**Product**
A mobile robot that disinfects rooms with UV-C light. It drives itself from point to point and treats the room around it.

**Who needs it, and why**
A university laboratory runs trials in clinics and teaching rooms. Fixed lamps leave shadows, and staff can't stay in the room to move a lamp. The laboratory will add its own sensors and do its own repairs.

**Volume and price**
- 10 a year
- Parts and making under €3,500 each

**Light**
- Uses the tubes that the sites stock: UV-C, T8, 18 W, 590 mm, G13 caps
- Lamp load 120 W at 230 V, for 3.5 hours on a charge
- 20 mJ/cm² at 1 m in two minutes, all round
- Lamps span at least 700 to 1,100 mm above the floor
- Parts near the lamps last 1,000 lamp hours

**Size and movement**
- Within 800 mm long, 720 mm wide and 1,400 mm high; under 25 kg
- Turns round in a clear circle of 1.7 m
- 0.5 m/s on level indoor floors; starts on a 1 in 12 door ramp
- Finds its way without tracks or beacons

**Safety**
- Lamps go out within 1 s when a person enters, also while it drives; its own movement must not put them out
- Stops within 0.2 m, also when power fails; then creeps no faster than 5 cm/s on the ramp
- Can be pushed by hand with under 30 N when switched off
- Its structure bears a 100 N push at 0.57 m above the floor

**Service**
- Mains plug and socket outlet to BS 1363
- Tubes and their control gear change with hand tools, without rewiring the lamps
- New equipment can be added without drilling the frame

## Design

**What the brief asks in numbers**

A lamp load of 120 W means six 18 W tubes plus losses. I expect some 33 W of UV-C from them. Spread over a 1 m sphere that is 33 / 12.6 = 2.6 W/m², or 0.26 mW/cm². Shading by the mast and neighbouring tubes may leave 0.2, so two minutes give about 24 mJ/cm².

The ramp sets the drive. At 23.3 kg, with 3% rolling resistance and a start at 0.5 m/s², the force is 229 N × (0.083 + 0.03) + 11.7 N = 38 N. On 125 mm wheels that is 1.17 N m each for two driven wheels.

**A ring of light on a low chassis**

A flat lamp bank with a reflector would light one side and need a second stop for the other. Six vertical tubes on a 180 mm circle round a mast light all sides at once. They stand from 633 to 1,223 mm above the floor.

Driven wheels at mid-length would turn in less room, but need end wheels and a sprung axle to keep their grip. I put them at the rear. Swivel castors in front would kick sideways on reversing, and a 125 mm castor typically stands about 155 mm high, against 102 mm under this frame. Omni wheels let the front sweep sideways without swivelling. The robot then spins about the rear axle's middle inside a 1.46 m circle.

**Two supplies instead of one**

Lamps need 120 W × 3.5 h = 420 Wh, or about 494 Wh through an inverter at 85%. Building a pack, charger and inverter for ten robots a year costs design and approval work that the price can't carry. A bought 500 Wh, 230 V power station takes their place, with next to nothing in hand.

The drive has its own 22.2 V, 5 Ah pack. Computer, lidar and relay coils take about 17 W, or 60 Wh in 3.5 hours, which leaves some 50 Wh for driving.

**A frame that the laboratory can change**

A welded frame needs a welding jig, and a drill for every new sensor. Sawn 6063 slotted profile with bolted angle brackets needs neither. Long and cross rails are 20 × 20 mm; the end rails are 20 × 60 mm, so that a wheel bracket finds three slots beneath. The deck is laser-cut 3 mm 5052 sheet.

At peak torque each tyre, if it grips, pushes with 3.5 / 0.0625 = 56 N. Together they twist the rear rail with 2 × 56 × 0.112 = 12.5 N m. Three M5 × 80 screws draw that rail against the long rails' tapped ends, as well as the angle brackets.

The mast is 30 mm profile. The 100 N push acts 0.444 m above the deck: 44 N m over a section modulus of about 2.5 cm³ gives 18 MPa, where 6063-T6 yields at about 170 MPa. If one foot bracket takes it all, its screw pulls 44 / 0.076 = 580 N.

**Wheel units that keep load out of the gearbox**

All four wheel brackets are the same milled 6061 piece, so one set of fixtures serves. The front pair simply leaves its motor seat empty. The 22 mm outer cheek holds two F698 bearings in one bore, and the 8 mm inner cheek holds the motor. A 6 mm tongue in the rail's slot squares the axle.

A front wheel carries about 60 N, at worst on its outer row of rollers, 58.5 mm outside the outer bearing's middle. That is 3.5 N m, or 70 MPa in the 8 mm 42CrMo4 shaft. With 19.1 mm between bearings, the outer one sees 60 × 77.6 / 19.1 = 244 N, against a static rating near 0.9 kN. A jaw coupling passes torque only.

Each 51:1 gearmotor is rated 1.5 N m, with 3.5 N m peak, against the 1.17 N m needed. It turns at 102 rpm unloaded on 22.2 V, which is 0.67 m/s.

**Stopping and pushing**

At rest or without power, a relay parts each motor from its bridge and closes it on 4.7 ohm. A holding brake would hold the ramp, but adds cost and a release mechanism for each motor. A two-pole toggle in the deck opens the braking circuit for pushing. While it is thrown the robot can't drive, but it also has no brake. Left so on the ramp it can roll away, so a switch that springs back must replace the toggle, on the mast where the hand pushes. Its box there, and the way up for a cable that carries the motors' current, have to be worked out.

**The lamp head**

With the ballasts on the deck, 24 lamp conductors would climb the mast. I put three twin ballasts inside the ring, in a sleeve round the mast, so one mains cord and two thin control wires climb instead. Two printed discs hold the twelve lampholders. Each rests on two pins through the mast, which set the holders 591.5 mm apart.

Sleeve, discs, cradles and caps are filament prints. A €3,000 mould would add €300 to each of the first year's robots for a single piece. The discs are ASA. Sleeve and relay cover are flame-retardant ABS, painted outside against the ultraviolet.

**Seeing, and keeping people out of the light**

A lidar on the deck would look into the 178 mm high power station. A 370 mm arm from the mast carries it over the station, scanning at about 377 mm above the floor. The mast and its leads hide some 20 degrees behind.

A person detector on the robot would see the robot's own movement. A guard inside the room's door watches instead, and its radio receiver on the deck opens the lamp contactor's coil circuit. A motion sensor on top covers hidden corners before each start and at each waypoint.

The stop button has two contacts. Either one drops the motor relays and the contactor.

**Wires**

Mains runs from the station through the contactor and up the mast's front slot, behind an aluminium strip that shades the cord. Lamp leads inside the ring are PTFE-covered. Control wires have a separate groove in the sleeve. Motor cables pass a grommet and lie in clips under the deck.

**Building and servicing**

Slot nuts go in first, then frame, deck, rear weight, wheel units, mast and boards. Discs and sleeve slide down the mast from above, lower disc first. Arm, battery, station and wiring follow, and the tubes go in last.

To change a ballast, one pulls its lamp plug, unscrews its keeper, lifts it 158 mm and pulls its mains plug. The rear ballast stands behind a tube, which is turned out first. No lampholder is unwired. The station draws out forwards once its mains plug and its two front corner blocks are off.

**Check against the brief**

- **Size:** met, at 715 × 650 × 1,253 mm; that leaves 85 mm of length for the bumper and 147 mm of height for the second button.
- **Turning circle:** met, at 1.46 m, or 1.61 m with 85 mm of bumper in front.
- **Mass:** to be weighed with all additions; about 22 kg, or 23.3 kg counted piece by piece, of which the rear weight is 2 kg. That leaves 1.7 kg for bumper, camera and second button.
- **Lamp span:** met, at 633 to 1,223 mm.
- **Tubes, 230 V, 120 W and BS 1363:** met by the bought parts.
- **3.5 hours:** to be tested; 500 × 0.85 / 120 = 3.5 leaves nothing spare. If the measured run is shorter, a larger station must replace this one, within the mass that is left.
- **Dose, and 1,000 lamp hours on the plastics:** to be tested.
- **0.5 m/s:** to be tested on a low battery.
- **Ramp start:** torque met; grip to be tested. The station sits far forward, so even with the rear weight the rear wheels carry only about 110 N, and at 25 kg they need friction near 0.4.
- **Navigation without beacons:** missed for low objects and overhanging tops, since the lidar sees one plane and there is no bumper; the rest is to be tested. It needs a soft contact bumper that adds at most 85 mm to the length and drops the motor relays, and a depth camera, on a 5 V supply of its own, that sees table tops before the tubes hit them. The bumper's give, against some 0.08 m of stopping, and the camera's place and cable have to be worked out.
- **Lamps out in 1 s:** to be tested; the receiver opens within 0.5 s. That the robot's own travel leaves them lit isn't shown either: the guard's field of view has to be worked out so that warm tubes driving past don't trip it. Every room needs its guard.
- **Stopping, creep and pushing:** the creep limit is missed while the toggle is left thrown. Otherwise the estimates at 21.3 kg, without the rear weight and the additions, are 0.08 m, 1 to 3 cm/s and 16 N; all to be tested at full weight, which quickens the creep.
- **100 N push:** met for the mast's section; its clamped foot is to be tested. With the front wheels against a sill the robot can tip about their axle: the push makes 100 × (0.57 − 0.0625) = 51 N m, without a rear weight the robot would resist with only about 90 × 0.59 = 53 N m, and the bumper will lower that. A steel bar of 340 × 50 × 15 mm, 2 kg, on the rear rail raises it to about (90 + 20) × 0.59 = 65 N m; at the full 25 kg the ramp then takes 1.26 N m per motor.
- **Service and added equipment:** met, by plugs and open slots.
- **Price:** not costed; parts and making have to be added up against the €3,500 before release. Sawn profile, one wheel bracket for four places, prints without moulds and the bought station serve it.

Two more weak spots remain. The only stop button sits low, 499 mm above the floor, and behind the mast. A second, in series with it, must go on top of the upper disc; its cable's way past the lamps has to be worked out. The wheels have no suspension, so an uneven floor can unload one of them. How far the frame twists to follow the floor has to be worked out; if a drive wheel can lift, the front wheels need a rocking axle.

The model that follows still lacks the new switch, the bumper and camera, and the second button. Each protects people, so all of them hold up its release.

design.py (build123d, millimetres) builds the pieces and their assembly, and ends with product, the parts list, where each made piece names the folder of its shop programs. Its other words: bodies: what moves as one, the first standing still; joins: how the copies of a body hold; joints: a tree, each at 0 in the pose drawn; flexible: thin and springy; rolls: how it runs on the floor; cables: drawn only; order: each copy with the way it comes from, and how far; show: about six seconds of the product at work; along: threaded on before the wire is fixed; yearly: how many are made in a year; spec: the ratings, loads, sizes and flows of such a product; drives: what moves each axis. Part 1 of 4:

FILE: design.py
"""UV-C disinfection mobile robot: two driven wheels, two omni wheels, a lidar, and six T8 tubes round a mast."""

import math
from collections import defaultdict

from build123d import *


# ---- Slotted profiles: size, slot opening, lip, half width and height of the room under the lips, slot depth, core hole
SERIES_20 = dict(size=20, slot=6.2, lip=1.6, room=5.5, side=1.7, deep=6.1, core=4.2)
SERIES_30 = dict(size=30, slot=8.2, lip=2.1, room=8.25, side=2.8, deep=9, core=6.8)
RAIL, MAST, PROFILE_R = SERIES_20["size"], SERIES_30["size"], 1.5
CLEAR = {3: 3.4, 4: 4.5, 5: 5.5}  # clearance holes
PILOT, PILOT_L = 2.3, 10  # for ST2.9 tapping screws
PRINT_PLAY, MAST_PLAY = 0.4, 0.8  # of a printed seat, and of a printed bore that slides along the mast
HEAVY_WASHER, CONTACT_WASHER = (15, 2), (12, 1.1)  # M5, across and thick: on plastics; toothed, on aluminium
EARTH_LUG_T, CORE_TAP_L = 1, 20  # the second: of an M5 thread in a profile's core

# ---- Frame and deck
FRAME_W, FRAME_L, END_RAIL_W = 510, 650, 3 * RAIL
LONG_RAIL_L = FRAME_L - 2 * END_RAIL_W
CROSS_RAIL_L = (FRAME_W - 3 * RAIL) / 2
SIDE_X, AXLE_Y = (FRAME_W - RAIL) / 2, (FRAME_L - END_RAIL_W) / 2
REAR_RAIL_HOLES = [FRAME_W / 2 + s * SIDE_X for s in (-1, 0, 1)]
FRONT_SLOT_Y = -AXLE_Y - RAIL
WHEEL_D, AXLE_DROP, DECK_T = 125, 39.5, 3
AXLE_Z = WHEEL_D / 2
RAIL_Z = AXLE_Z + AXLE_DROP  # underside of the frame
DECK_Z = RAIL_Z + RAIL + DECK_T  # top of the deck
DECK_L = FRAME_L - END_RAIL_W  # the rear rail carries the weight instead
WEIGHT_L, WEIGHT_W, WEIGHT_T, WEIGHT_SCREW_X = 340, 50, 15, 120  # a steel bar, against tipping over the front wheels
DECK_SCREWS = [(s * SIDE_X, y) for s in (-1, 1) for y in (-228, 0, 228)] + [(0, FRONT_SLOT_Y), (0, 252)]
SPARE_HOLES = [(s * 195, y) for s in (-1, 1) for y in (-238, 198)]
CLIP_SCREWS = [(s * 155, 164) for s in (-1, 1)]
GROMMET_AT, GROMMET_HOLE, DECK_EARTH_X = (-90, -12), 20, -90
ANGLE_LEG, ANGLE_W, ANGLE_T, ANGLE_HOLE = 28, 20, 3, 18  # die-cast angle bracket 28 x 28 x 20

# ---- Wheel bracket and shaft; z runs outward along the axle from the bracket's outer face, x points down
BRACKET_L, BRACKET_BELOW, BRACKET_CHAMFER = 68, 24, 8
OUTER_CHEEK, INNER_CHEEK, BRACKET_WEB = 22, 8, 7
BRACKET_SCREWS = [(s * RAIL, z) for s in (-1, 1) for z in (-31, -51)]
TONGUE_W, TONGUE_H = 6, 1.2  # on the web; it lies in the rail's middle slot, and sets the axle square
LEAD_IN = 0.5
BEARING_D, BEARING_W, BEARING_FLANGE_D, BEARING_FLANGE_T, BEARING_RING_D = 19, 6, 22, 1.5, 11.1  # F698ZZ
BEARING_GRIP, BEARING_PLAY = 0.004, 0.01  # the turning inner rings are tight (k5), the standing outer rings slide (H7)
BEARING_FLOAT = 0.1  # the spacer between the inner rings keeps the flanges so much wider apart than the cheek is thick
SPACER_BORE, SPACER_L = 8.1, OUTER_CHEEK + BEARING_FLOAT - 2 * (BEARING_W - BEARING_FLANGE_T)
SHAFT_D, SHAFT_FLAT, SHAFT_PLAY = 8, 7, 0.03
SHAFT_IN, SHAFT_OUT, SHOULDER_D, SHOULDER_END = -38, 40, 11, 5
SHAFT_FLATS = [(SHAFT_IN, -28), (7, 23)]
CLIP_D, CLIP_T, CLIP_GROOVE, CLIP_PLAY = 6, 0.7, 0.75, 0.1  # DIN 6799 size 6
CLIP_Z = -OUTER_CHEEK - BEARING_FLOAT - BEARING_FLANGE_T - CLIP_PLAY - CLIP_GROOVE
COUPLING_D, COUPLING_HUB, COUPLING_Z = 20, 10, -43
# Planetary gearmotor 36 mm, 51 to 1, with encoder
MOTOR_D, MOTOR_CAN_D, MOTOR_GEAR_L, MOTOR_CAN_L, MOTOR_ENCODER_L = 36, 35.8, 39.5, 57, 14
MOTOR_SHAFT_L, MOTOR_FLAT_L, MOTOR_BOSS_D, MOTOR_BOSS_H, MOTOR_PCD, MOTOR_TAP_L = 20, 15, 22, 2.5, 28, 7
MOTOR_SEAT_D = MOTOR_BOSS_D + 0.1
ACCESS_D = 5.8  # the motor's screws and their driver go straight through the thick cheek
SPARE_MOTOR_PCD, SPARE_MOTOR_HOLES = 38, 6  # in the thin cheek, for a larger motor

# ---- Hubs; z as on the shaft
HUB_BOSS_D, HUB_FLANGE_T, HUB_SET_SCREWS = 20, 5, (11, 18)
OMNI_FLANGE_D, OMNI_SPIGOT_D, OMNI_SPIGOT_L, OMNI_PCD, OMNI_BOLTS = 56, 24, 24, 46, 6
DRIVE_FLANGE_D, DRIVE_SPIGOT_D, DRIVE_SPIGOT_L, DRIVE_PCD, DRIVE_BOLTS = 40, 16, 2.5, 29, 4
SPIGOT_PLAY = 0.06

# ---- Omni wheel, bought
OMNI_Z, ROW_PITCH, ROLLERS = 47, 20, 11
ROLLER_D, ROLLER_L, ROLLER_GAP = 19, 19, 19.6
ROLLER_R = (WHEEL_D - ROLLER_D) / 2
ROLLER_BORE, PIN_D = 3.1, 3
CARRIER_R, ROW_T, POCKET_FLOOR, POCKET_R = 58.5, 10, 42, 1
PLATE_D, PLATE_T, OMNI_CORE_D = 86, 2, 64
OMNI_STACK = ROW_PITCH + ROW_T + 2 * PLATE_T
OMNI_SEAT = OMNI_Z - OMNI_STACK / 2

# ---- Drive wheel, bought
RIM_Z, RIM_W, RIM_D, RIM_SEAT_D, RIM_LIP, RIM_BORE, RIM_WEB = 30, 34, 96, 90, 3, 82, 6
RIM_HOLE_D, RIM_HOLE_PCD, RIM_HOLES = 10, 68, 6
DRIVE_SEAT = RIM_Z + RIM_W - RIM_WEB
TYRE_W, TYRE_R, TREADS, TREAD_W, TREAD_DEEP = 36, 5, 16, 3.5, 3
CAP_D, CAP_T, CAP_PLUG_L = 35, 1.6, 3

# ---- Mast and lamp head
MAST_Y, TUBES, TUBE_R, TUBE_Z = 82, 6, 90, 633
TUBE_ANGLES = [360 / TUBES * (k + 0.5) for k in range(TUBES)]
TUBE_D, TUBE_L, TUBE_CAP_D, TUBE_CAP_L = 26, 589.8, 24.6, 11  # T8, 18 W
TUBE_CAP_WALL, TUBE_CAP_END, CONTACT_CLICK = 0.5, 3, 0.4
G13_PITCH, G13_PIN_D, G13_PIN_L, HOLDER_SPAN = 12.7, 2.4, 7, 591.5  # G13 cap and holders
HOLDER_D, HOLDER_W, HOLDER_L, HOLDER_T, HOLDER_SCREW = 25, 22, 42, 8.4, 26
HOLDER_PEG, HOLDER_PEG_D, HOLDER_PEG_L = 10, 4, 3  # the peg that keeps a holder from turning
DISC_D, DISC_T, DISC_RIM = 176, 6, 4
LUG_R, LUG_L, LUG_T = 64, 9, 3
WINDOW = [(44, 9), (70, 3), (69, 19)]  # the triangular openings, two between each pair of holders
WIRE_HOLE_R, WIRE_HOLE_D = 33, 6
LOWER_DISC_Z = TUBE_Z - HOLDER_T - DISC_T
MAST_TOP = TUBE_Z + HOLDER_SPAN + HOLDER_T + DISC_T
MAST_L = MAST_TOP - DECK_Z
ANGLE_R = MAST / 2 + ANGLE_HOLE
DISC_UNDERSIDES = (LOWER_DISC_Z, MAST_TOP - DISC_T)
DISC_PIN_D, DISC_PIN_L, DISC_PIN_X = 3, 40, 11.5  # each disc lies on the four ends of two spring pins ISO 8752 through the mast
DISC_PINS = [(s * DISC_PIN_X, z - DISC_PIN_D / 2) for z in DISC_UNDERSIDES for s in (-1, 1)]
SENSOR_W, SENSOR_L, SENSOR_H, SENSOR_SCREW_Y, SENSOR_EAR_T = 36, 44, 14, 28, 3.5  # motion sensor on top of the upper disc
SENSOR_LEAD_D, SENSOR_HOLE_D, SENSOR_HOLE_Z = 3, 6, 390  # its lead comes down the mast's core, and out into the left slot
BUSH_FLANGE_D, BUSH_FLANGE_T, BUSH_BORE, BUSH_GRIP = 7.6, 0.8, 4.8, 0.15  # a nylon bush lines that hole
STRIP_T, STRIP_BARB = 0.8, 0.4  # an aluminium strip in the mast's front slot shades the mains cord
SLEEVE_Z, SLEEVE_L, SLEEVE_WALL, SLEEVE_CORE, SLEEVE_FRONT = 792, 220, 2.4, 36, 22
BALLAST_W, BALLAST_T, POCKET_PLAY = 28, 22, 0.5
BALLAST_L, LEDGE_Z, LEDGE_W = 180, 68, 2.5  # a ballast stands on two ledges, and lifts out under the upper disc
BALLAST_R = SLEEVE_CORE / 2 + POCKET_PLAY + BALLAST_T / 2
BALLAST_PLUG_W, BALLAST_PLUG_T, BALLAST_PLUG_IN, BALLAST_PLUG_OUT = 12, 7, 8, 4  # in its foot
BALLAST_FLUTES, BALLAST_FLUTE_PITCH, BALLAST_FLUTE_D = 3, 5, 2
LAMP_PLUG_W, LAMP_PLUG_OUT, LAMP_PLUG_RIM, LAMP_PLUG_OFFSET = 20, 6, 2, 3  # in a ballast's head, outward of its middle; all its lamp leads end in it
LAMP_PLUG_R, BALLAST_TOP = BALLAST_R + LAMP_PLUG_OFFSET, SLEEVE_Z + LEDGE_Z + BALLAST_L
WRAP_BORE, WRAP_T, WRAP_BAND, WRAP_PITCH, WRAP_TURNS = 10, 1, 4, 5, 26  # spiral wrap round the upper leads
BOOT_D, BOOT_L = WRAP_BORE + 0.2, 10  # of the lamp plug; the wrap's first two turns are sprung open over it, and grip it
LOOP_R, LOOP_Z = 10, 25  # the lower leads' slack, over the plug
KEEPER_W, KEEPER_H, KEEPER_T, KEEPER_TOE, KEEPER_TOE_H, KEEPER_SCREW_Z = 16, 22, 6, 11, 5, 14  # on the mast; its toe holds a ballast down on the ledges
BALLAST_ANGLES = (0, 90, 180)
COVER_W, COVER_BACK, COVER_FRONT, COVER_PLAY = 54, 20, 66, 0.6
COVER_SCREW_Y, COVER_TONGUE, SLIT_W = 30, 12, 1.6
SLEEVE_SCREWS, GRIP_Z, TERMINAL_Z, RELAY_Z = (101, 184), 42, 78, 140
CORD_WINDOW, EARTH_WINDOW, CONTROL_WINDOW = (10, 36), (0, 34), (174, 192)  # heights of the ways through the sleeve's front wall
WIRE_WAY_X, WIRE_WAY_W, WIRE_WAY_DEEP = 12.75, 4.5, 3  # the earth's way lies to the left, the control wires' groove to the right
DUCT_W, DUCT_Z, DUCT_H, CORNER_DUCT_AT = 4.6, 8, 12, 22  # closed ducts for the ballasts' mains leads
GRIP_L, GRIP_W, GRIP_H, GRIP_SCREW_X, GRIP_GAP, GRIP_RIB = 23, 8, 10, 7.5, 5.6, 0.8  # its two ribs squeeze the cord from 6 to 4.8
TERMINAL_W, TERMINAL_L, TERMINAL_H, TERMINAL_EAR_T, TERMINAL_SCREW_X = 24, 26, 18, 3, 19
POLE_PITCH, PORT_PITCH, PORT_DEEP = 12, 6, 6
RELAY_L, RELAY_W, RELAY_H, RELAY_BASE, RELAY_PITCH, RELAY_TY = 60, 45, 23, 3, 47.6, 12.7
TIE_HEIGHTS, TIE_W, TIE_T, TIE_GAP = (203, 243, 362, 417), 3.6, 1.2, 3
EARTH_Z, BOND_Z = 720, 168  # the studs of the cord's earth and of the strap to the deck

# ---- Lidar
ARM_L, ARM_Z, ARM_TIE_Y, LIDAR_LEAD_D = 370, 333, -170, 3.5
LIDAR_Y, LIDAR_D, LIDAR_BASE_H, LIDAR_H = -245, 76, 20, 41
SEAT_D, SEAT_T, SEAT_SCREW_Y, SEAT_END_R = 86, 5, 46, 12
LIDAR_SCREWS = [(x, y) for x in (-21, 21) for y in (-18, 18)]

# ---- Stop switch box, behind the mast
BOX_W, BOX_DEEP, BOX_L, BOX_WALL, BOX_Z = 40, 50, 58, 2, 499
BOX_CAP_T, BOX_CAP_RIM, BOX_CAP_GROOVE, EAR_T, EAR_H, BOX_WIRE_X, BOX_WIRE_Y, BOX_WIRE_D = 4, 1.8, 2, 15, 16, 12, 9, 5
STOP_CABLE_D, CORE_D = 4, 1.4  # the stop button's own cable, and a core of it
BOX_EAR_SCREW = BOX_L / 2 - BOX_CAP_GROOVE + BOX_CAP_T + EAR_H / 2
# Latching stop button 16 mm with a 30 mm head
STOP_D, STOP_HOLE, STOP_NECK_L, STOP_STEM_D = 16, 16.5, 9.5, 13
STOP_COLLAR_D, STOP_COLLAR_H, STOP_NUT_H = 20, 5, 4
STOP_HEAD_D, STOP_HEAD_H, STOP_RISE, STOP_TRAVEL = 30, 14, 27, 4
STOP_DEEP, STOP_BLOCK_W, STOP_TAB_PITCH, STOP_TAB_L = 28, 8.8, 13.4, 6  # two contact blocks, side by side

# ---- Brake release: a two-pole toggle switch through the deck, at the left edge behind the station
RELEASE_AT, RELEASE_D, RELEASE_PLAY, RELEASE_BUSH = (-212, 48), 12, 0.3, 12
RELEASE_L, RELEASE_W, RELEASE_H = 29, 19, 20
RELEASE_PIVOT, RELEASE_BALL_D, RELEASE_REACH, RELEASE_TIP_D, RELEASE_TILT = 7.8, 8.6, 18.7, 6, 13
RELEASE_TAB_X, RELEASE_TAB_Y, RELEASE_TAB_W, RELEASE_TAB_L = (-9.5, 0), 5.25, 6.3, 8  # for push-on receptacles 6.3 x 0.8
RELEASE_NUT, RELEASE_NUT_H, RELEASE_WASHER_D, RELEASE_WASHER_T = 14, 2.5, 18, 0.8
RELEASE_KEY_W, RELEASE_KEY_DEEP, RELEASE_PEG_Y, RELEASE_PEG_HOLE = 1.9, 0.9, 11, 3.4  # its washer is keyed to the bush and pegged in the deck
RELEASE_CLIP = (-152, 59)

# ---- Receiver of the room guard, behind the station
RECEIVER_AT, RECEIVER_W, RECEIVER_L, RECEIVER_H, RECEIVER_SCREW_X = (-165, 116), 50, 36, 20, 32
RECEIVER_GLAND_X, RECEIVER_GLAND_D, RECEIVER_GLAND_L = 14, 10, 8
RECEIVER_SCREWS = [(RECEIVER_AT[0] + s * RECEIVER_SCREW_X, RECEIVER_AT[1]) for s in (-1, 1)]

# ---- Power station and its corner blocks
STATION_Y, STATION_L, STATION_W, STATION_R = -220, 275, 165, 20
STATION_FOOT, STATION_SEAM, STATION_LID, STATION_H = 3, 92, 134, 178
LID_RIM, LID_SUNK, LID_DISH, LID_DISH_L, LID_DISH_W = 7, 1.5, 5, 210, 46  # the lid is dished under the handle
FLAP_W, FLAP_H, FLAP_Z, FLAP_FRAME = 90, 38, 97, 5  # over the charging sockets, at the right end
VENT_W, VENT_H, VENT_Z, VENT_PITCH = 100, 56, 37, (5.5, 16)  # below the flap
HANDLE_FORK, HANDLE_W, HANDLE_LEG_W, HANDLE_T, HANDLE_END = 76, 30, 25, 10, (121, 66)
HANDLE_BOSS_D, HANDLE_BOSS_TOP = 10, 155  # the case's bosses in the handle's four ends
HANDLE_ARCH = [(0, STATION_H), (25, 173), (55, 162), (85, 157)]
BLOCK_SIDE_LEG, BLOCK_END_LEG = 56, 40  # the short legs leave the sockets and the button at the station's ends free
BLOCK_H, BLOCK_WALL, BLOCK_PLAY, BLOCK_R = 44, 6, 0.7, 4
BLOCK_X, BLOCK_Y = STATION_L / 2 + BLOCK_PLAY + BLOCK_WALL, STATION_W / 2 + BLOCK_PLAY + BLOCK_WALL
TAB_T, TAB_W, BLOCK_TAB_ANGLE, BLOCK_TAB_L = 4, 13, 30, 20
BLOCK_SCREW_Y = STATION_Y - BLOCK_Y - FRONT_SLOT_Y  # the front tabs' screws lie over the rail's first slot
BLOCK_SCREW_X = BLOCK_SCREW_Y / math.tan(math.radians(BLOCK_TAB_ANGLE))
BLOCK_CORNERS = ((1, 1), (-1, 1), (-1, -1), (1, -1))
BLOCK_SCREWS = [(i * (BLOCK_X + BLOCK_SCREW_X), STATION_Y + j * (BLOCK_Y + BLOCK_SCREW_Y)) for i, j in BLOCK_CORNERS]
OUTLET_AT = (-60, 72)  # on the station's back
PLUG_W, PLUG_T, PLUG_CORD = 50, 21, 33
PLUG_PINS = [((0, 11.1), 4, 8, 22.7), ((-11.1, -11.1), 6.35, 4, 17.7), ((11.1, -11.1), 6.35, 4, 17.7)]  # BS 1363: place, wide, high, long
CONTACT_GRIP = 0.04  # sprung contacts are drawn as a tight fit
COUPLER_W, COUPLER_T, COUPLER_L, COUPLER_NOSE, CORD_D = 26, 18, 37, 15, 6  # IEC 60320 C13 and C14
CONTACTOR_AT, CONTACTOR_W, CONTACTOR_L, CONTACTOR_H, CONTACTOR_SCREW_X = (-180, -25), 56, 90, 40, 35  # behind the station
GLAND_D, GLAND_L, GLAND_Z, COIL_GLAND_Y = 15, 16, 19, 28  # the contactor's cord grips
CONTACTOR_SCREWS = [(CONTACTOR_AT[0] + s * CONTACTOR_SCREW_X, CONTACTOR_AT[1]) for s in (-1, 1)]

# ---- Battery and boards
BATTERY_AT, BATTERY_W, BATTERY_L, BATTERY_H = (158, -6), 50, 150, 70
BATTERY_LEAD_D, FUSE_HOLDER_L = 3, 24
TRAY_WALL, TRAY_H, TRAY_PLAY, TRAY_TAB_X, TRAY_TAB_END = 3, 41, 1, 38, 7
TRAY_SCREWS = [(BATTERY_AT[0] + s * TRAY_TAB_X, BATTERY_AT[1]) for s in (-1, 1)]
BOARD_TRAY_W, BOARD_TRAY_Y, BOARD_TRAY_NOTCH = 116, (-122, 94), (44.5, 38)
BOARD_TRAY_SCREWS = [(-51, MAST_Y), (51, MAST_Y), (0, -84)]
BOARD_T, BOSS_D, BOARD_HOLE_D, BOARD_INSET = 1.6, 8, 3.2, 4.5
COMPUTER_W, COMPUTER_L, COMPUTER_AT, COMPUTER_Z = 100, 80, (0, -4), 24
CONTROLLER_W, CONTROLLER_L, CONTROLLER_AT, CONTROLLER_Z = 184, 72, (-36, -84), 14
SOCKETS = {"battery": (-81, -12), "stop": (-87, 4), "receiver": (-87, 20), "left motor": (-53, 30), "release": (-29, 30), "right motor": (-13, 30),
           "contactor": (14, 30), "sensor": (30, 30), "relay": (48, 30), "computer": (68, 30)}

# ---- Nylon P-clip for a cable under the deck
P_CLIP_NYLON_D = 6  # diameter of the cable or bundle that it holds
P_CLIP_NYLON_W = 10  # width of the band
P_CLIP_NYLON_T = 1.2  # thickness of the band
P_CLIP_NYLON_BEND = 1  # inner radius of the upper leg's bend
P_CLIP_NYLON_HOLE = 4.4  # screw hole
P_CLIP_NYLON_HX = 11  # from the cable's axis to the screw
P_CLIP_NYLON_END = 16  # from the cable's axis to the legs' end
CLAMP_LEGS, CLAMP_AXIS = 2 * P_CLIP_NYLON_T + 0.2, P_CLIP_NYLON_D / 2 + P_CLIP_NYLON_T

# ---- A small cable tie behind each hole of the switch box that a lead passes; its head takes a pull on the lead
LEAD_STOP_W, LEAD_STOP_T = 2.5, 1  # strap
LEAD_STOP_HEAD_L, LEAD_STOP_HEAD_W, LEAD_STOP_HEAD_H = 5, 4.7, 3.6

LOW, HIGH = (Align.CENTER, Align.CENTER, Align.MIN), (Align.CENTER, Align.CENTER, Align.MAX)


def polar(r, degrees):
    return r * math.cos(math.radians(degrees)), r * math.sin(math.radians(degrees))


def bolt_circle(pcd, count, start=0):
    return [polar(pcd / 2, start + 360 * k / count) for k in range(count)]


def board_holes(width, length, columns=(-1, 1)):
    return [(i * (width / 2 - BOARD_INSET), j * (length / 2 - BOARD_INSET)) for i in columns for j in (-1, 1)]


COMPUTER_HOLES, CONTROLLER_HOLES = board_holes(COMPUTER_W, COMPUTER_L), board_holes(CONTROLLER_W, CONTROLLER_L, (-1, 0, 1))


def turned(outline):
    """A solid of revolution about z, from its outline as (radius, z)."""
    with BuildPart() as part:
        with BuildSketch(Plane.XZ):
            Polygon(*outline, align=None)
        revolve(axis=Axis.Z)
    return part.part


# ======== Frame
def profile_section(series, cells=1):
    """Section of a slotted profile, cells squares wide."""
    half, mouth, room = series["size"] / 2, series["slot"] / 2, series["room"]
    under, floor = half - series["lip"], half - series["deep"]
    knee = under - series["side"]
    flank = [(mouth, half + 1), (mouth, under), (room, under), (room, knee), (room - knee + floor, floor)]
    slot = flank + [(-x, y) for x, y in reversed(flank)]
    centres = [series["size"] * (k - (cells - 1) / 2) for k in range(cells)]
    with BuildSketch() as section:
        RectangleRounded(cells * series["size"], series["size"], PROFILE_R)
        for x, angles in [(x, (0, 180)) for x in centres] + [(centres[0], (90,)), (centres[-1], (270,))]:
            with Locations(*[Location((x, 0), angle) for angle in angles]):
                Polygon(*slot, align=None, mode=Mode.SUBTRACT)
        with Locations(*[(x, 0) for x in centres]):
            Circle(series["core"] / 2, mode=Mode.SUBTRACT)
        quarter = [(6.1, 2.7), (2.9, 5.9), (2.9, 8.3)]  # the hollow between two cells
        upper = quarter + [(-x, y) for x, y in reversed(quarter)]
        for x in centres[1:]:
            with Locations((x - half, 0)):
                Polygon(*upper, *[(-u, -v) for u, v in upper], align=None, mode=Mode.SUBTRACT)
    return section.sketch


def profile(series, length, cells=1):
    section = profile_section(series, cells)
    with BuildPart() as part:
        extrude(section, amount=length, dir=(0, 0, 1))
    return part.part


def make_end_rail():
    return profile(SERIES_20, FRAME_W, 3)


def make_rear_rail():
    bar = profile(SERIES_20, FRAME_W, 3)
    with BuildPart() as rail:
        add(bar)
        with BuildSketch(Plane.YZ):
            with Locations(*[(0, z) for z in REAR_RAIL_HOLES]):
                Circle(CLEAR[5] / 2)  # for the screws that draw it against the long rails' ends
        extrude(amount=END_RAIL_W, both=True, mode=Mode.SUBTRACT)
    return rail.part


def tapped_profile(length):
    """A 20 x 20 profile whose core is tapped M5 at z = 0."""
    bar = profile(SERIES_20, length)
    with BuildPart() as part:
        add(bar)
        Cylinder(2.5, CORE_TAP_L, align=LOW, mode=Mode.SUBTRACT)
    return part.part


def make_long_rail():
    return tapped_profile(LONG_RAIL_L)


def make_cross_rail():
    return profile(SERIES_20, CROSS_RAIL_L)


def make_mast():
    bar = profile(SERIES_30, MAST_L)
    with BuildPart() as mast:
        add(bar)
        with BuildSketch(Plane.XZ):
            with Locations((0, ARM_Z - DECK_Z)):
                Circle(CLEAR[5] / 2)  # for the screw into the arm's end
            with Locations(*[(x, z - DECK_Z) for x, z in DISC_PINS]):
                Circle(DISC_PIN_D / 2)
        extrude(amount=MAST, both=True, mode=Mode.SUBTRACT)
        with BuildSketch(Plane.YZ):
            with Locations((0, SENSOR_HOLE_Z - DECK_Z)):
                Circle(SENSOR_HOLE_D / 2)
        extrude(amount=-MAST, mode=Mode.SUBTRACT)
    return mast.part


def make_lidar_arm():
    return tapped_profile(ARM_L)


FOOT_SCREWS = [(x, MAST_Y + y) for x, y in bolt_circle(2 * ANGLE_R, 4)]
DECK_HOLES = {CLEAR[5]: DECK_SCREWS + FOOT_SCREWS + [(DECK_EARTH_X, MAST_Y)], GROMMET_HOLE: [GROMMET_AT],
              CLEAR[4]: BLOCK_SCREWS + TRAY_SCREWS + BOARD_TRAY_SCREWS + CONTACTOR_SCREWS + RECEIVER_SCREWS + CLIP_SCREWS + [RELEASE_CLIP] + SPARE_HOLES,
              RELEASE_D + RELEASE_PLAY: [RELEASE_AT], RELEASE_PEG_HOLE: [(RELEASE_AT[0], RELEASE_AT[1] + RELEASE_PEG_Y)]}


def deck_outline():
    with BuildSketch() as plan:
        with Locations((0, (DECK_L - FRAME_L) / 2)):
            RectangleRounded(FRAME_W, DECK_L, 2)
        for d, places in DECK_HOLES.items():
            with Locations(*places):
                Circle(d / 2, mode=Mode.SUBTRACT)
    return plan.sketch


def make_deck():
    plan = deck_outline()
    with BuildPart() as deck:
        extrude(plan, amount=DECK_T)
    return deck.part


def make_rear_weight():
    with BuildPart() as weight:
        Box(WEIGHT_L, WEIGHT_W, WEIGHT_T, align=LOW)
        chamfer(weight.edges().group_by(Axis.Z)[-1], 1)
        with Locations(*[(s * WEIGHT_SCREW_X, 0) for s in (-1, 1)]):
            Hole(CLEAR[5] / 2)
    return weight.part


# ======== Wheel units
MOTOR_HOLES, SPARE_CHEEK_HOLES = bolt_circle(MOTOR_PCD, 4, 45), bolt_circle(SPARE_MOTOR_PCD, SPARE_MOTOR_HOLES, 30)


def bracket_outline(top=AXLE_DROP):
    with BuildSketch() as side:
        with Locations((-top, 0)):
            Rectangle(top + BRACKET_BELOW, END_RAIL_W, align=(Align.MIN, Align.CENTER))
        chamfer(side.vertices().group_by(Axis.X)[-1], BRACKET_CHAMFER)
    return side.sketch


def make_wheel_bracket():
    side, gap = bracket_outline(), BRACKET_L - OUTER_CHEEK - INNER_CHEEK
    with BuildPart() as bracket:
        extrude(side, amount=-BRACKET_L)
        with Locations((BRACKET_WEB - AXLE_DROP, 0, -OUTER_CHEEK)):
            Box(2 * AXLE_DROP, 2 * END_RAIL_W, gap, align=(Align.MIN, Align.CENTER, Align.MAX), mode=Mode.SUBTRACT)
        Cylinder((BEARING_D + BEARING_PLAY) / 2, OUTER_CHEEK, align=HIGH, mode=Mode.SUBTRACT)  # H7, for two F698 bearings
        with Locations((0, 0, -BRACKET_L)):
            Cylinder(MOTOR_SEAT_D / 2, INNER_CHEEK, align=LOW, mode=Mode.SUBTRACT)  # for the gearmotor's boss
        motor_mouth, _, *bearing_mouths = bracket.edges().filter_by(GeomType.CIRCLE).sort_by(Axis.Z)
        chamfer([motor_mouth, *bearing_mouths], LEAD_IN)
        with Locations(*MOTOR_HOLES):
            Cylinder(ACCESS_D / 2, OUTER_CHEEK, align=HIGH, mode=Mode.SUBTRACT)
        with BuildSketch(Plane.XY.offset(-BRACKET_L)):
            with Locations(*MOTOR_HOLES, *SPARE_CHEEK_HOLES):
                Circle(CLEAR[3] / 2)
        extrude(amount=INNER_CHEEK, mode=Mode.SUBTRACT)
        with BuildSketch(Plane.YZ.offset(-AXLE_DROP)):
            with Locations(*BRACKET_SCREWS):
                Circle(CLEAR[5] / 2)
        extrude(amount=BRACKET_WEB, mode=Mode.SUBTRACT)
        with Locations((-AXLE_DROP, 0, 0)):
            Box(TONGUE_H, TONGUE_W, BRACKET_L, align=(Align.MAX, Align.CENTER, Align.MAX))
        chamfer(bracket.edges().filter_by(Axis.Z).group_by(Axis.X)[0], LEAD_IN)
    return bracket.part


def make_bearing_spacer():
    with BuildPart() as spacer:
        Cylinder(SHOULDER_D / 2, SPACER_L, align=HIGH)
        Hole(SPACER_BORE / 2)
    return spacer.part


def make_wheel_shaft():
    slip, seat, collar, c = (SHAFT_D - SHAFT_PLAY) / 2, (SHAFT_D + BEARING_GRIP) / 2, SHOULDER_D / 2, LEAD_IN
    blank = turned([(0, SHAFT_IN), (slip - c, SHAFT_IN), (slip, SHAFT_IN + c), (slip, CLIP_Z), (CLIP_D / 2, CLIP_Z),
                    (CLIP_D / 2, CLIP_Z + CLIP_GROOVE), (seat, CLIP_Z + CLIP_GROOVE), (seat, BEARING_FLANGE_T), (collar, BEARING_FLANGE_T),
                    (collar, SHOULDER_END), (slip, SHOULDER_END), (slip, SHAFT_OUT - c), (slip - c, SHAFT_OUT), (0, SHAFT_OUT)])
    with BuildPart() as shaft:
        add(blank)
        for start, end in SHAFT_FLATS:
            with Locations((SHAFT_FLAT - SHAFT_D / 2, 0, start)):
                Box(SHAFT_D, SHAFT_D, end - start, align=(Align.MIN, Align.CENTER, Align.MIN), mode=Mode.SUBTRACT)
    return shaft.part


def hub_outline(seat, flange_d, spigot_d, spigot_l):
    bore, boss, flange, spigot, c = SHAFT_D / 2, HUB_BOSS_D / 2, flange_d / 2, (spigot_d - SPIGOT_PLAY) / 2, LEAD_IN
    back, end = seat - HUB_FLANGE_T, seat + spigot_l
    return [(bore, SHOULDER_END + c), (bore + c, SHOULDER_END), (boss - c, SHOULDER_END), (boss, SHOULDER_END + c), (boss, back), (flange - c, back),
            (flange, back + c), (flange, seat), (spigot, seat), (spigot, end - c), (spigot - c, end), (bore, end)]


def hub(seat, flange_d, spigot_d, spigot_l, holes):
    blank = turned(hub_outline(seat, flange_d, spigot_d, spigot_l))
    with BuildPart() as part:
        add(blank)
        with BuildSketch(Plane.XY.offset(seat)):
            with Locations(*holes):
                Circle(CLEAR[4] / 2)
        extrude(amount=-HUB_FLANGE_T, mode=Mode.SUBTRACT)
        with BuildSketch(Plane.YZ):
            with Locations(*[(0, z) for z in HUB_SET_SCREWS]):
                Circle(2)  # M4 set screws onto the shaft's flat
        extrude(amount=HUB_BOSS_D, mode=Mode.SUBTRACT)
    return part.part


OMNI_HUB = (OMNI_SEAT, OMNI_FLANGE_D, OMNI_SPIGOT_D, OMNI_SPIGOT_L)
DRIVE_HUB = (DRIVE_SEAT, DRIVE_FLANGE_D, DRIVE_SPIGOT_D, DRIVE_SPIGOT_L)
OMNI_HOLES, DRIVE_HOLES = bolt_circle(OMNI_PCD, OMNI_BOLTS, 30), bolt_circle(DRIVE_PCD, DRIVE_BOLTS, 45)


def make_omni_hub():
    return hub(*OMNI_HUB, OMNI_HOLES)


def make_drive_hub():
    return hub(*DRIVE_HUB, DRIVE_HOLES)


# ======== Bought: wheels
def make_side_plate():
    with BuildPart() as plate:
        Cylinder(PLATE_D / 2, PLATE_T, align=LOW)
        Hole(OMNI_SPIGOT_D / 2 + 0.15)
        with Locations(*OMNI_HOLES):
            Hole(CLEAR[4] / 2)
    return plate.part


ROWS = [Pos(0, 0, side * ROW_PITCH / 2) * Rot(0, 0, 90 - side * 90) for side in (-1, 1)]  # half a turn is half a pitch
ROLLER_SPOTS = [row * Rot(0, 0, 360 * k / ROLLERS) * Pos(ROLLER_R, 0, 0) * Rot(90, 0, 0) for row in ROWS for k in range(ROLLERS)]


def make_roller_carrier():
    """Both rows, with the rollers' pins; z = 0 is the wheel's middle."""
    with BuildPart() as carrier:
        Cylinder(OMNI_CORE_D / 2, ROW_PITCH)
        for row in ROWS:
            with BuildSketch(Plane(row)):
                Circle(CARRIER_R)
                with PolarLocations(POCKET_FLOOR + ROLLER_D, ROLLERS):
                    RectangleRounded(2 * ROLLER_D, ROLLER_GAP, POCKET_R, mode=Mode.SUBTRACT)
            extrude(amount=ROW_T / 2, both=True)
        with Locations(*ROLLER_SPOTS):
            Cylinder(PIN_D / 2, ROLLER_GAP + PIN_D)
        Hole(OMNI_SPIGOT_D / 2)
        with Locations(*OMNI_HOLES):
            Hole(CLEAR[4] / 2)
    return carrier.part


def make_roller():
    """A barrel whose crown lies on the wheel's circle."""
    # Its brass bush is drawn as one with it
    end = math.sqrt((WHEEL_D / 2) ** 2 - (ROLLER_L / 2) ** 2) - ROLLER_R
    with BuildPart() as roller:
        with BuildSketch(Plane.XZ) as section:
            with BuildLine():
                Polyline((end, ROLLER_L / 2), (ROLLER_BORE / 2, ROLLER_L / 2), (ROLLER_BORE / 2, -ROLLER_L / 2), (end, -ROLLER_L / 2))
                ThreePointArc((end, -ROLLER_L / 2), (ROLLER_D / 2, 0), (end, ROLLER_L / 2))
            make_face()
            fillet(section.vertices().group_by(Axis.X)[-1], 0.8)
        revolve(axis=Axis.Z)
    return roller.part


def make_rim():
    lip, seat, room, bore, floor, c = RIM_D / 2, RIM_SEAT_D / 2, RIM_BORE / 2, DRIVE_SPIGOT_D / 2, RIM_W - RIM_WEB, LEAD_IN
    blank = turned([(room + c, 0), (lip - c, 0), (lip, c), (lip, RIM_LIP), (seat, RIM_LIP), (seat, RIM_W - RIM_LIP), (lip, RIM_W - RIM_LIP), (lip, RIM_W - c),
                    (lip - c, RIM_W), (bore + c, RIM_W), (bore, RIM_W - c), (bore, floor + c), (bore + c, floor), (room, floor), (room, c)])
    with BuildPart() as rim:
        add(blank)
        with Locations(*bolt_circle(RIM_HOLE_PCD, RIM_HOLES, 30)):
            Hole(RIM_HOLE_D / 2)
        with Locations(*DRIVE_HOLES):
            Hole(2)  # M4
    return rim.part


def make_tyre():
    """Block tread: the grooves of each half run from the middle to the side, half a pitch from those of the other."""
    lip, end, c = RIM_D / 2, RIM_W / 2, LEAD_IN
    half = [(RIM_SEAT_D / 2, end - RIM_LIP), (lip, end - RIM_LIP), (lip, end - c), (lip - c, end), (lip - c, TYRE_W), (0, TYRE_W)]
    rim = turned(half + [(r, -z) for r, z in reversed(half)])
    with BuildPart() as tyre:
        Cylinder(WHEEL_D / 2, TYRE_W)
        fillet(tyre.edges().filter_by(GeomType.CIRCLE), TYRE_R)
        add(rim, mode=Mode.SUBTRACT)
        for side in (-1, 1):
            with BuildSketch():
                with PolarLocations(WHEEL_D / 2, TREADS, 180 / TREADS * (1 + side / 2)):
                    RectangleRounded(2 * TREAD_DEEP, TREAD_W, 0.8)
            extrude(amount=side * TYRE_W, mode=Mode.SUBTRACT)
    return tyre.part


def make_wheel_cap():
    plug = DRIVE_SPIGOT_D / 2
    return turned([(0, CAP_T), (CAP_D / 2 - LEAD_IN, CAP_T), (CAP_D / 2, CAP_T - LEAD_IN), (CAP_D / 2, 0), (plug, 0),
                   (plug, LEAD_IN - CAP_PLUG_L), (plug - LEAD_IN, -CAP_PLUG_L), (0, -CAP_PLUG_L)])


# ======== Lamp head
def make_lamp_disc():
    """The same piece above and below; the holders lie between the lugs."""
    with BuildPart() as disc:
        with BuildSketch():
            Circle(DISC_D / 2)
            Rectangle(MAST + MAST_PLAY, MAST + MAST_PLAY, mode=Mode.SUBTRACT)
            with PolarLocations(0, TUBES):
                Polygon(*WINDOW, align=None, mode=Mode.SUBTRACT)
                Polygon(*[(x, -y) for x, y in reversed(WINDOW)], align=None, mode=Mode.SUBTRACT)
            with Locations(*bolt_circle(2 * ANGLE_R, 2)):
                Circle(CLEAR[5] / 2, mode=Mode.SUBTRACT)
            with Locations(*[polar(WIRE_HOLE_R, a) for a in (60, 120, 240, 300)]):
                Circle(WIRE_HOLE_D / 2, mode=Mode.SUBTRACT)
            with Locations(*[polar(TUBE_R - HOLDER_SCREW, a) for a in TUBE_ANGLES]):
                Circle(CLEAR[3] / 2, mode=Mode.SUBTRACT)
            with Locations((0, SENSOR_SCREW_Y), (0, -SENSOR_SCREW_Y)):
                Circle(PILOT / 2, mode=Mode.SUBTRACT)
        extrude(amount=DISC_T)
        chamfer([e for e in disc.edges().filter_by(Plane.XY) if e.center().length < MAST / 1.5], LEAD_IN)
        chamfer(disc.faces().sort_by(Axis.Z)[0].outer_wire().edges(), DISC_T - DISC_RIM)  # the back is thicker inside the rim
        with Locations(*[(*polar(TUBE_R - HOLDER_PEG, a), DISC_T) for a in TUBE_ANGLES]):
            Cylinder((HOLDER_PEG_D + PRINT_PLAY) / 2, HOLDER_PEG_L + 0.6, align=HIGH, mode=Mode.SUBTRACT)
        with BuildSketch(Plane.XY.offset(DISC_T)):
            with PolarLocations(LUG_R, TUBES, TUBE_ANGLES[0]):
                with GridLocations(0, HOLDER_W + PRINT_PLAY + LUG_T, 1, 2):
                    Rectangle(LUG_L, LUG_T)
        extrude(amount=HOLDER_T)
    return disc.part


DUCT_X = SLEEVE_CORE / 2 + DUCT_W / 2


def make_sleeve():
    """Three ballast pockets round the mast, and a wall in front for the lamp relay; the mains leads between them run inside it."""
    pocket = (BALLAST_T + 2 * POCKET_PLAY, BALLAST_W + 2 * POCKET_PLAY)
    pockets = [Location(polar(BALLAST_R, a), a) for a in BALLAST_ANGLES]
    wall_w, lug_y, half = COVER_W - 2 * SLEEVE_WALL - 2 * PRINT_PLAY, COVER_SCREW_Y + 5, MAST / 2
    with BuildPart() as sleeve:
        with BuildSketch():
            Rectangle(SLEEVE_CORE, SLEEVE_CORE)
            with Locations(*pockets):
                RectangleRounded(pocket[0] + 2 * SLEEVE_WALL, pocket[1] + 2 * SLEEVE_WALL, 2)
            with Locations((0, -SLEEVE_FRONT)):
                Rectangle(wall_w, SLEEVE_FRONT - half, align=(Align.CENTER, Align.MIN))
        extrude(amount=SLEEVE_L)
        with BuildSketch():  # the rear left corner is filled round the duct to the rear pocket
            Polygon((-half, half), (-half, BALLAST_R + 9), (-BALLAST_R - 9, half), align=None)
        extrude(amount=2 * DUCT_Z + DUCT_H)
        with BuildSketch():
            with Locations((0, MAST_PLAY / 2)):  # the front of the bore lies on the mast
                Rectangle(MAST + MAST_PLAY, MAST + MAST_PLAY)
            with Locations(*pockets):
                with GridLocations(0, 4 * SLIT_W, 1, 3):
                    Rectangle(BALLAST_T - 6, SLIT_W)  # air slits in the pockets' floors
        extrude(amount=SLEEVE_L, mode=Mode.SUBTRACT)
        for z, narrower in ((SLEEVE_WALL, 2 * LEDGE_W), (LEDGE_Z, 0)):  # the room under a ballast holds the slack of its leads
            with BuildSketch(Plane.XY.offset(z)):
                with Locations(*pockets):
                    Rectangle(pocket[0], pocket[1] - narrower)
            extrude(amount=SLEEVE_L, mode=Mode.SUBTRACT)
        chamfer([e for wire in sleeve.faces().sort_by(Axis.Z)[-1].inner_wires() for e in wire.edges()], LEAD_IN)
        with BuildSketch(Plane.XY.offset(DUCT_Z)):
            with Locations(*[(s * DUCT_X, 0) for s in (-1, 1)]):
                Rectangle(DUCT_W, SLEEVE_FRONT, align=(Align.CENTER, Align.MAX))
            with Locations((-CORNER_DUCT_AT, CORNER_DUCT_AT)):
                Rectangle(BALLAST_W + 6, DUCT_W + 1, rotation=45)
        extrude(amount=DUCT_H, mode=Mode.SUBTRACT)
        with Locations((WIRE_WAY_X, -half, 0)):
            Box(WIRE_WAY_W, WIRE_WAY_DEEP, CONTROL_WINDOW[1], align=(Align.CENTER, Align.MAX, Align.MIN), mode=Mode.SUBTRACT)
        with BuildSketch(Plane.XZ.offset(half)):
            for x, wide, (low, high) in ((0, CORD_D + 1, CORD_WINDOW), (-WIRE_WAY_X, WIRE_WAY_W, EARTH_WINDOW), (WIRE_WAY_X, WIRE_WAY_W, CONTROL_WINDOW)):
                with Locations((x, low)):
                    Rectangle(wide, high - low, align=(Align.CENTER, Align.MIN))
            with Locations(*[(0, z) for z in SLEEVE_SCREWS]):
                Circle(CLEAR[5] / 2)
            with Locations(*[(0, RELAY_Z + s * RELAY_PITCH / 2) for s in (-1, 1)]):
                Circle(CLEAR[4] / 2)
            with Locations(*[(s * x, z) for x, z in ((GRIP_SCREW_X, GRIP_Z), (TERMINAL_SCREW_X, TERMINAL_Z)) for s in (-1, 1)]):
                Circle(PILOT / 2)
        extrude(amount=SLEEVE_FRONT - half, mode=Mode.SUBTRACT)
        with BuildSketch(Plane.YZ):  # lugs for the cover's screws
            Polygon((-SLEEVE_FRONT, 0), (-SLEEVE_FRONT, 12), (-lug_y, 12), (-lug_y, 0), align=None)
            Polygon((-SLEEVE_FRONT, SLEEVE_L - 25), (-SLEEVE_FRONT, SLEEVE_L), (-lug_y, SLEEVE_L), (-lug_y, SLEEVE_L - 11), align=None)
        extrude(amount=5, both=True)
        with Locations((0, -COVER_SCREW_Y, 0), (0, -COVER_SCREW_Y, SLEEVE_L)):
            Cylinder(PILOT / 2, 2 * PILOT_L, mode=Mode.SUBTRACT)
    return sleeve.part


def make_relay_cover():
    deep, inside, from_back = COVER_FRONT - COVER_BACK, SLEEVE_L + COVER_PLAY, (Align.CENTER, Align.MAX, Align.MIN)
    over_relay = SLEEVE_FRONT + RELAY_H + COVER_PLAY
    with BuildPart() as cover:
        with Locations((0, -COVER_BACK, -SLEEVE_WALL - COVER_PLAY)):
            Box(COVER_W, deep, inside + 2 * SLEEVE_WALL, align=from_back)
        chamfer(cover.edges().group_by(Axis.Y)[0], LEAD_IN)
        with Locations((0, -COVER_BACK, -COVER_PLAY)):
            Box(COVER_W - 2 * SLEEVE_WALL, deep - SLEEVE_WALL, inside, align=from_back, mode=Mode.SUBTRACT)
            Box(COVER_TONGUE, deep - SLEEVE_WALL, COVER_PLAY, align=from_back)  # this tongue, between two slits, gives to the sleeve's length
        with BuildSketch():
            with Locations(*[(s * (COVER_TONGUE + SLIT_W) / 2, -COVER_BACK) for s in (-1, 1)]):
                SlotCenterToCenter(1.5 * deep, SLIT_W, rotation=90)
        extrude(amount=-SLEEVE_WALL - COVER_PLAY, mode=Mode.SUBTRACT)
        with Locations((0, -COVER_SCREW_Y)):
            Hole(CLEAR[3] / 2)
        with Locations((0, -over_relay, RELAY_Z)):  # a partition across the relay parts the mains side from the control side
            Box(COVER_W, COVER_FRONT - SLEEVE_WALL - over_relay, SLEEVE_WALL, align=(Align.CENTER, Align.MAX, Align.CENTER))
    return cover.part


def make_ballast_keeper():
    """Its back lies on the mast at x = 0, and its toe on a ballast's head at z = 0."""
    with BuildPart() as keeper:
        with BuildSketch(Plane.XZ) as side:
            Polygon((0, 0), (KEEPER_TOE, 0), (KEEPER_TOE, KEEPER_TOE_H), (KEEPER_T, KEEPER_TOE_H), (KEEPER_T, KEEPER_H), (0, KEEPER_H), align=None)
            fillet(side.vertices().filter_by(lambda v: v.X > 0), 1)
        extrude(amount=KEEPER_W / 2, both=True)
        with BuildSketch(Plane.YZ):
            with Locations((0, KEEPER_SCREW_Z)):
                Circle(CLEAR[5] / 2)
        extrude(amount=KEEPER_T, mode=Mode.SUBTRACT)
    return keeper.part


def make_cord_grip():
    """A bridge that two screws draw down on the sleeve's wall; the cord runs along y."""
    with BuildPart() as grip:
        Box(GRIP_L, GRIP_W, GRIP_H, align=LOW)
        fillet(grip.edges().filter_by(Axis.Z), 1)
        Box(CORD_D + 1, GRIP_W, GRIP_GAP, align=LOW, mode=Mode.SUBTRACT)
        with Locations(*[(0, s * GRIP_W / 4, GRIP_GAP) for s in (-1, 1)]):
            Box(CORD_D + 1, 2 * GRIP_RIB, GRIP_RIB, align=HIGH)
        with GridLocations(2 * GRIP_SCREW_X, 0, 2, 1):
            Hole(CLEAR[3] / 2)
    return grip.part


# ======== Printed cradles and the switch box
def make_lidar_seat():
    reach = SEAT_D / 2
    lean = math.degrees(math.asin((reach - SEAT_END_R) / SEAT_SCREW_Y))
    (x0, y0), (x1, y1) = polar(reach, lean), polar(SEAT_END_R, lean)
    with BuildPart() as seat:
        with BuildSketch():
            with BuildLine():
                for s in (-1, 1):
                    ThreePointArc((s * x0, -y0), (s * reach, 0), (s * x0, y0))
                    ThreePointArc((-x1, s * (SEAT_SCREW_Y + y1)), (0, s * (SEAT_SCREW_Y + SEAT_END_R)), (x1, s * (SEAT_SCREW_Y + y1)))
                    for t in (-1, 1):
                        Line((s * x0, t * y0), (s * x1, t * (SEAT_SCREW_Y + y1)))
            make_face()
            with Locations((0, SEAT_SCREW_Y), (0, -SEAT_SCREW_Y)):
                Circle(CLEAR[5] / 2, mode=Mode.SUBTRACT)
            with Locations(*LIDAR_SCREWS):
                Circle(CLEAR[3] / 2, mode=Mode.SUBTRACT)
        extrude(amount=SEAT_T)
    return seat.part


def make_corner_block():
    """Its outer corner is the origin; the long leg runs along -x, the short one along -y."""
    corner = (Align.MAX, Align.MAX)
    with BuildPart() as block:
        with BuildSketch() as plan:
            Rectangle(BLOCK_SIDE_LEG, BLOCK_END_LEG, align=corner)
            fillet(plan.vertices().sort_by_distance((0, 0, 0))[0], BLOCK_R)
            with Locations((-BLOCK_WALL, -BLOCK_WALL)):
                RectangleRounded(2 * BLOCK_SIDE_LEG, 2 * BLOCK_SIDE_LEG, STATION_R + BLOCK_PLAY, align=corner, mode=Mode.SUBTRACT)
        extrude(amount=BLOCK_H)
        chamfer(block.edges().group_by(Axis.Z)[-1], 0.8)
        with BuildSketch():
            with Locations(Location(polar(BLOCK_TAB_L, BLOCK_TAB_ANGLE), BLOCK_TAB_ANGLE)):
                RectangleRounded(BLOCK_TAB_L + TAB_W, TAB_W, 1, align=(Align.MAX, Align.CENTER))
            with Locations((BLOCK_SCREW_X, BLOCK_SCREW_Y)):
                Circle(CLEAR[4] / 2, mode=Mode.SUBTRACT)
        extrude(amount=TAB_T)
    return block.part


def make_mirrored_block():
    block = make_corner_block()
    with BuildPart() as mirrored:
        add(block)
        mirror(about=Plane.YZ, mode=Mode.REPLACE)
    return mirrored.part

def make_battery_tray():
    w, l = BATTERY_W + 2 * TRAY_PLAY, BATTERY_L + 2 * TRAY_PLAY
    with BuildPart() as tray:
        with BuildSketch():
            RectangleRounded(w + 2 * TRAY_WALL, l + 2 * TRAY_WALL, 1.5)
        extrude(amount=TRAY_H)
        with BuildSketch():
            RectangleRounded(2 * (TRAY_TAB_X + TRAY_TAB_END), TAB_W, 1)
            with Locations(*bolt_circle(2 * TRAY_TAB_X, 2)):
                Circle(CLEAR[4] / 2, mode=Mode.SUBTRACT)
        extrude(amount=TAB_T)
        with Locations((0, 0, TRAY_WALL)):
            Box(w, l, TRAY_H, align=LOW, mode=Mode.SUBTRACT)
        chamfer(tray.faces().sort_by(Axis.Z)[-1].inner_wires()[0].edges(), 0.8)
    return tray.part


BOARDS = [(COMPUTER_AT, COMPUTER_Z, COMPUTER_HOLES), (CONTROLLER_AT, CONTROLLER_Z, CONTROLLER_HOLES)]


def make_board_tray():
    front, back = BOARD_TRAY_Y
    with BuildPart() as tray:
        with BuildSketch():
            with Locations((0, front)):
                RectangleRounded(BOARD_TRAY_W, back - front, 4, align=(Align.CENTER, Align.MIN))
            with Locations(CONTROLLER_AT):
                RectangleRounded(CONTROLLER_W + 4, CONTROLLER_L + 4, 4)
            with Locations((0, BOARD_TRAY_NOTCH[1])):  # room for the mast's foot
                RectangleRounded(2 * BOARD_TRAY_NOTCH[0], BOARD_TRAY_W, 3, align=(Align.CENTER, Align.MIN), mode=Mode.SUBTRACT)
            with Locations(*BOARD_TRAY_SCREWS):
                Circle(CLEAR[4] / 2, mode=Mode.SUBTRACT)
        extrude(amount=TAB_T)
        for at, high, holes in BOARDS:
            with Locations(*[Vector(*at, high) + Vector(hole) for hole in holes]):
                Cylinder(BOSS_D / 2, high, align=HIGH)
                Cylinder(PILOT / 2, PILOT_L, align=HIGH, mode=Mode.SUBTRACT)
    return tray.part


def make_switch_case():
    """A length of 40 x 50 box tube; the switch sits in the +y wall."""
    with BuildPart() as case:
        with BuildSketch():
            Rectangle(BOX_W, BOX_DEEP)
            Rectangle(BOX_W - 2 * BOX_WALL, BOX_DEEP - 2 * BOX_WALL, mode=Mode.SUBTRACT)
        extrude(amount=BOX_L / 2, both=True)
        with BuildSketch(Plane.XZ):
            Circle(STOP_HOLE / 2)
        extrude(amount=-BOX_DEEP, mode=Mode.SUBTRACT)
    return case.part


def make_switch_cap():
    """Grooved for the case's end; its ear is screwed to the mast, which lies at -y."""
    play = PRINT_PLAY / 2
    w, l = BOX_W + 2 * (play + BOX_CAP_RIM), BOX_DEEP + 2 * (play + BOX_CAP_RIM)
    with BuildPart() as cap:
        with BuildSketch():
            RectangleRounded(w, l, 1.5)
        extrude(amount=BOX_CAP_T)
        with BuildSketch(Plane.XY.offset(BOX_CAP_T)):
            with Locations((0, -l / 2)):
                RectangleRounded(BOX_W, EAR_T, 1.5, align=(Align.CENTER, Align.MIN))
        extrude(amount=EAR_H)
        with BuildSketch():
            Rectangle(BOX_W + 2 * play, BOX_DEEP + 2 * play)
            Rectangle(BOX_W - 2 * (BOX_WALL + play), BOX_DEEP - 2 * (BOX_WALL + play), mode=Mode.SUBTRACT)
            with Locations((0, -BOX_DEEP / 2)):  # a notch in the rim, to prise the cap off by
                Rectangle(8, 2 * BOX_CAP_RIM, align=(Align.CENTER, Align.MAX))
        extrude(amount=BOX_CAP_GROOVE, mode=Mode.SUBTRACT)
        with Locations(*[(s * BOX_WIRE_X, BOX_WIRE_Y - l / 2) for s in (-1, 1)]):
            Hole(BOX_WIRE_D / 2)
        with BuildSketch(Plane.XZ):
            with Locations((0, BOX_CAP_T + EAR_H / 2)):
                Circle(CLEAR[5] / 2)
        extrude(amount=l, mode=Mode.SUBTRACT)
    return cap.part


def make_controller_board():
    with BuildPart() as board:
        with BuildSketch():
            Rectangle(CONTROLLER_W, CONTROLLER_L)
            with Locations(*CONTROLLER_HOLES):
                Circle(BOARD_HOLE_D / 2, mode=Mode.SUBTRACT)
        extrude(amount=BOARD_T)
    return board.part


# ======== Bought: fasteners
CAP_HEADS = {3: (5.5, 3, 2.5), 4: (7, 4, 3), 5: (8.5, 5, 4)}  # ISO 4762: across, high, key
BUTTON_HEADS = {3: (5.7, 1.65, 2), 4: (7.6, 2.2, 2.5), 5: (9.5, 2.75, 3)}  # ISO 7380
LOCK_NUTS = {4: (7, 3.2, 5), 5: (8, 4.7, 6.2)}  # ISO 10511: across flats, hexagon, high
SLOT_NUTS = {20: (13, 4.5, 10, 3.1, 1, 5.8, 1.3, 3), 30: (18, 6, 13.5, 5.6, 2, 7.8, 1.6, 3.5)}  # long, thread to near end, wide, thick, bevel, rib wide, rib high, ball
PITCH = {3: 0.5, 4: 0.7, 5: 0.8}


def socket_screw(outline, key, top, deep):
    blank = turned(outline)
    with BuildPart() as screw:
        add(blank)
        with BuildSketch(Plane.XY.offset(top)):
            RegularPolygon(key / 2, 6, major_radius=False)
        extrude(amount=-deep, mode=Mode.SUBTRACT)
    return screw.part


def shank(d, length):
    return [(0, -length), (0.38 * d, -length), (d / 2, 0.12 * d - length), (d / 2, 0)]


def make_cap_screw(d, length):
    across, high, key = CAP_HEADS[d]
    return socket_screw(shank(d, length) + [(across / 2, 0), (across / 2, 0.9 * high), (0.45 * across, high), (0, high)], key, high, 0.55 * high)


def make_button_screw(d, length):
    across, high, key = BUTTON_HEADS[d]
    return socket_screw(shank(d, length) + [(across / 2, 0), (across / 2, 0.15 * high), (0.4 * across, 0.65 * high), (0.22 * across, high), (0, high)], key, high, 0.6 * high)


def make_set_screw(d, length):
    return socket_screw(shank(d, length) + [(0, 0)], d / 2, 0, 0.39 * length)


def make_tapping_screw(length):
    blank = turned([(0, -length), (0.3, -length), (1.45, 2.3 - length), (1.45, 0), (2.75, 0), (2.75, 1.3), (1.8, 2.4), (0, 2.4)])
    with BuildPart() as screw:
        add(blank)
        with Locations((0, 0, 2.4)):
            Box(3, 0.7, 1.5, align=HIGH, mode=Mode.SUBTRACT)
            Box(0.7, 3, 1.5, align=HIGH, mode=Mode.SUBTRACT)
    return screw.part


def make_lock_nut(d):
    flats, hexagon, high = LOCK_NUTS[d]
    with BuildPart() as nut:
        with BuildSketch():
            RegularPolygon(flats / 2, 6, major_radius=False)
        extrude(amount=hexagon)
        Cylinder(0.46 * flats, high, align=LOW)
        Hole(d / 2)
    return nut.part


def make_washer(across, thick):
    return turned([(2.65, 0), (across / 2, 0), (across / 2, thick), (2.65, thick)])


def make_slot_nut(series, d):
    """Its shoulders lie under the lips at z = 0; a sprung ball presses on the slot's floor, and keeps it where it is set."""
    long, end, wide, thick, bevel, rib, rib_h, ball = SLOT_NUTS[series["size"]]
    with BuildPart() as nut:
        with BuildSketch(Plane.YZ.offset(-end)) as section:
            Rectangle(wide, thick, align=(Align.CENTER, Align.MAX))
            chamfer(section.vertices().group_by(Axis.Y)[0], bevel)
            Rectangle(rib, rib_h, align=(Align.CENTER, Align.MIN))
        extrude(amount=long)
        with Locations((long - end - ball / 2 - 0.6, 0, series["lip"] - series["deep"] + ball / 2)):
            Sphere(ball / 2)
        Hole(d / 2)
    return nut.part


def make_disc_pin():
    with BuildPart() as pin:
        Cylinder(DISC_PIN_D / 2, DISC_PIN_L)
        chamfer(pin.edges().filter_by(GeomType.CIRCLE), 0.3)
        Hole(0.3 * DISC_PIN_D)
        Box(DISC_PIN_D, 0.4, DISC_PIN_L, align=(Align.MIN, Align.CENTER, Align.CENTER), mode=Mode.SUBTRACT)  # its slot
    return pin.part


STRIP_L = SLEEVE_Z - LOWER_DISC_Z - DISC_T


def make_slot_strip():
    """Its face lies flush with the mast's at y = 0; the barbs of its legs catch behind the lips."""
    mouth, lip = SERIES_30["slot"] / 2, SERIES_30["lip"]
    leg = [(mouth, 0), (mouth, lip), (mouth + STRIP_BARB, lip), (mouth - STRIP_BARB, lip + 2 * STRIP_T), (mouth - STRIP_T, lip + 2 * STRIP_T), (mouth - STRIP_T, STRIP_T)]
    with BuildPart() as strip:
        with BuildSketch():
            Polygon(*leg, *[(-x, y) for x, y in reversed(leg)], align=None)
        extrude(amount=STRIP_L)
    return strip.part


def make_e_clip():
    with BuildPart() as clip:
        with BuildSketch():
            Circle(CLIP_D)
            Circle(CLIP_D / 2, mode=Mode.SUBTRACT)
            Polygon((0, -2.6), (2.5, -2.6), (7, -3.6), (7, 3.6), (2.5, 2.6), (0, 2.6), align=None, mode=Mode.SUBTRACT)
        extrude(amount=CLIP_T)
    return clip.part


def make_angle_bracket():
    """The corner runs along y; one leg lies along +x, the other along +z."""
    with BuildPart() as angle:
        with BuildSketch(Plane.XZ):
            Polygon((0, 0), (ANGLE_LEG, 0), (ANGLE_LEG, ANGLE_T), (ANGLE_T, ANGLE_LEG), (0, ANGLE_LEG), align=None)
        extrude(amount=ANGLE_W / 2, both=True)
        with Locations((ANGLE_T, 0, ANGLE_T)):
            Box(ANGLE_LEG, ANGLE_W - 5, ANGLE_LEG, align=(Align.MIN, Align.CENTER, Align.MIN), mode=Mode.SUBTRACT)
        with Locations((ANGLE_HOLE, 0, 0), Location((0, 0, ANGLE_HOLE), (0, 90, 0))):
            Cylinder(CLEAR[5] / 2, 2 * ANGLE_T, mode=Mode.SUBTRACT)
    return angle.part


def make_cable_tie(size, gap):
    """Round a profile, with a lead in the gap at -y."""
    with BuildPart() as tie:
        with BuildSketch():
            with Locations((0, -gap / 2)):
                RectangleRounded(size + 2 * TIE_T, size + gap + 2 * TIE_T, PROFILE_R + TIE_T)
                RectangleRounded(size, size + gap, PROFILE_R, mode=Mode.SUBTRACT)
        extrude(amount=TIE_W / 2, both=True)
        with Locations((size / 2, size / 2 - 4)):
            Box(4.6, 6.4, 6.2, align=(Align.MIN, Align.CENTER, Align.CENTER))
    return tie.part
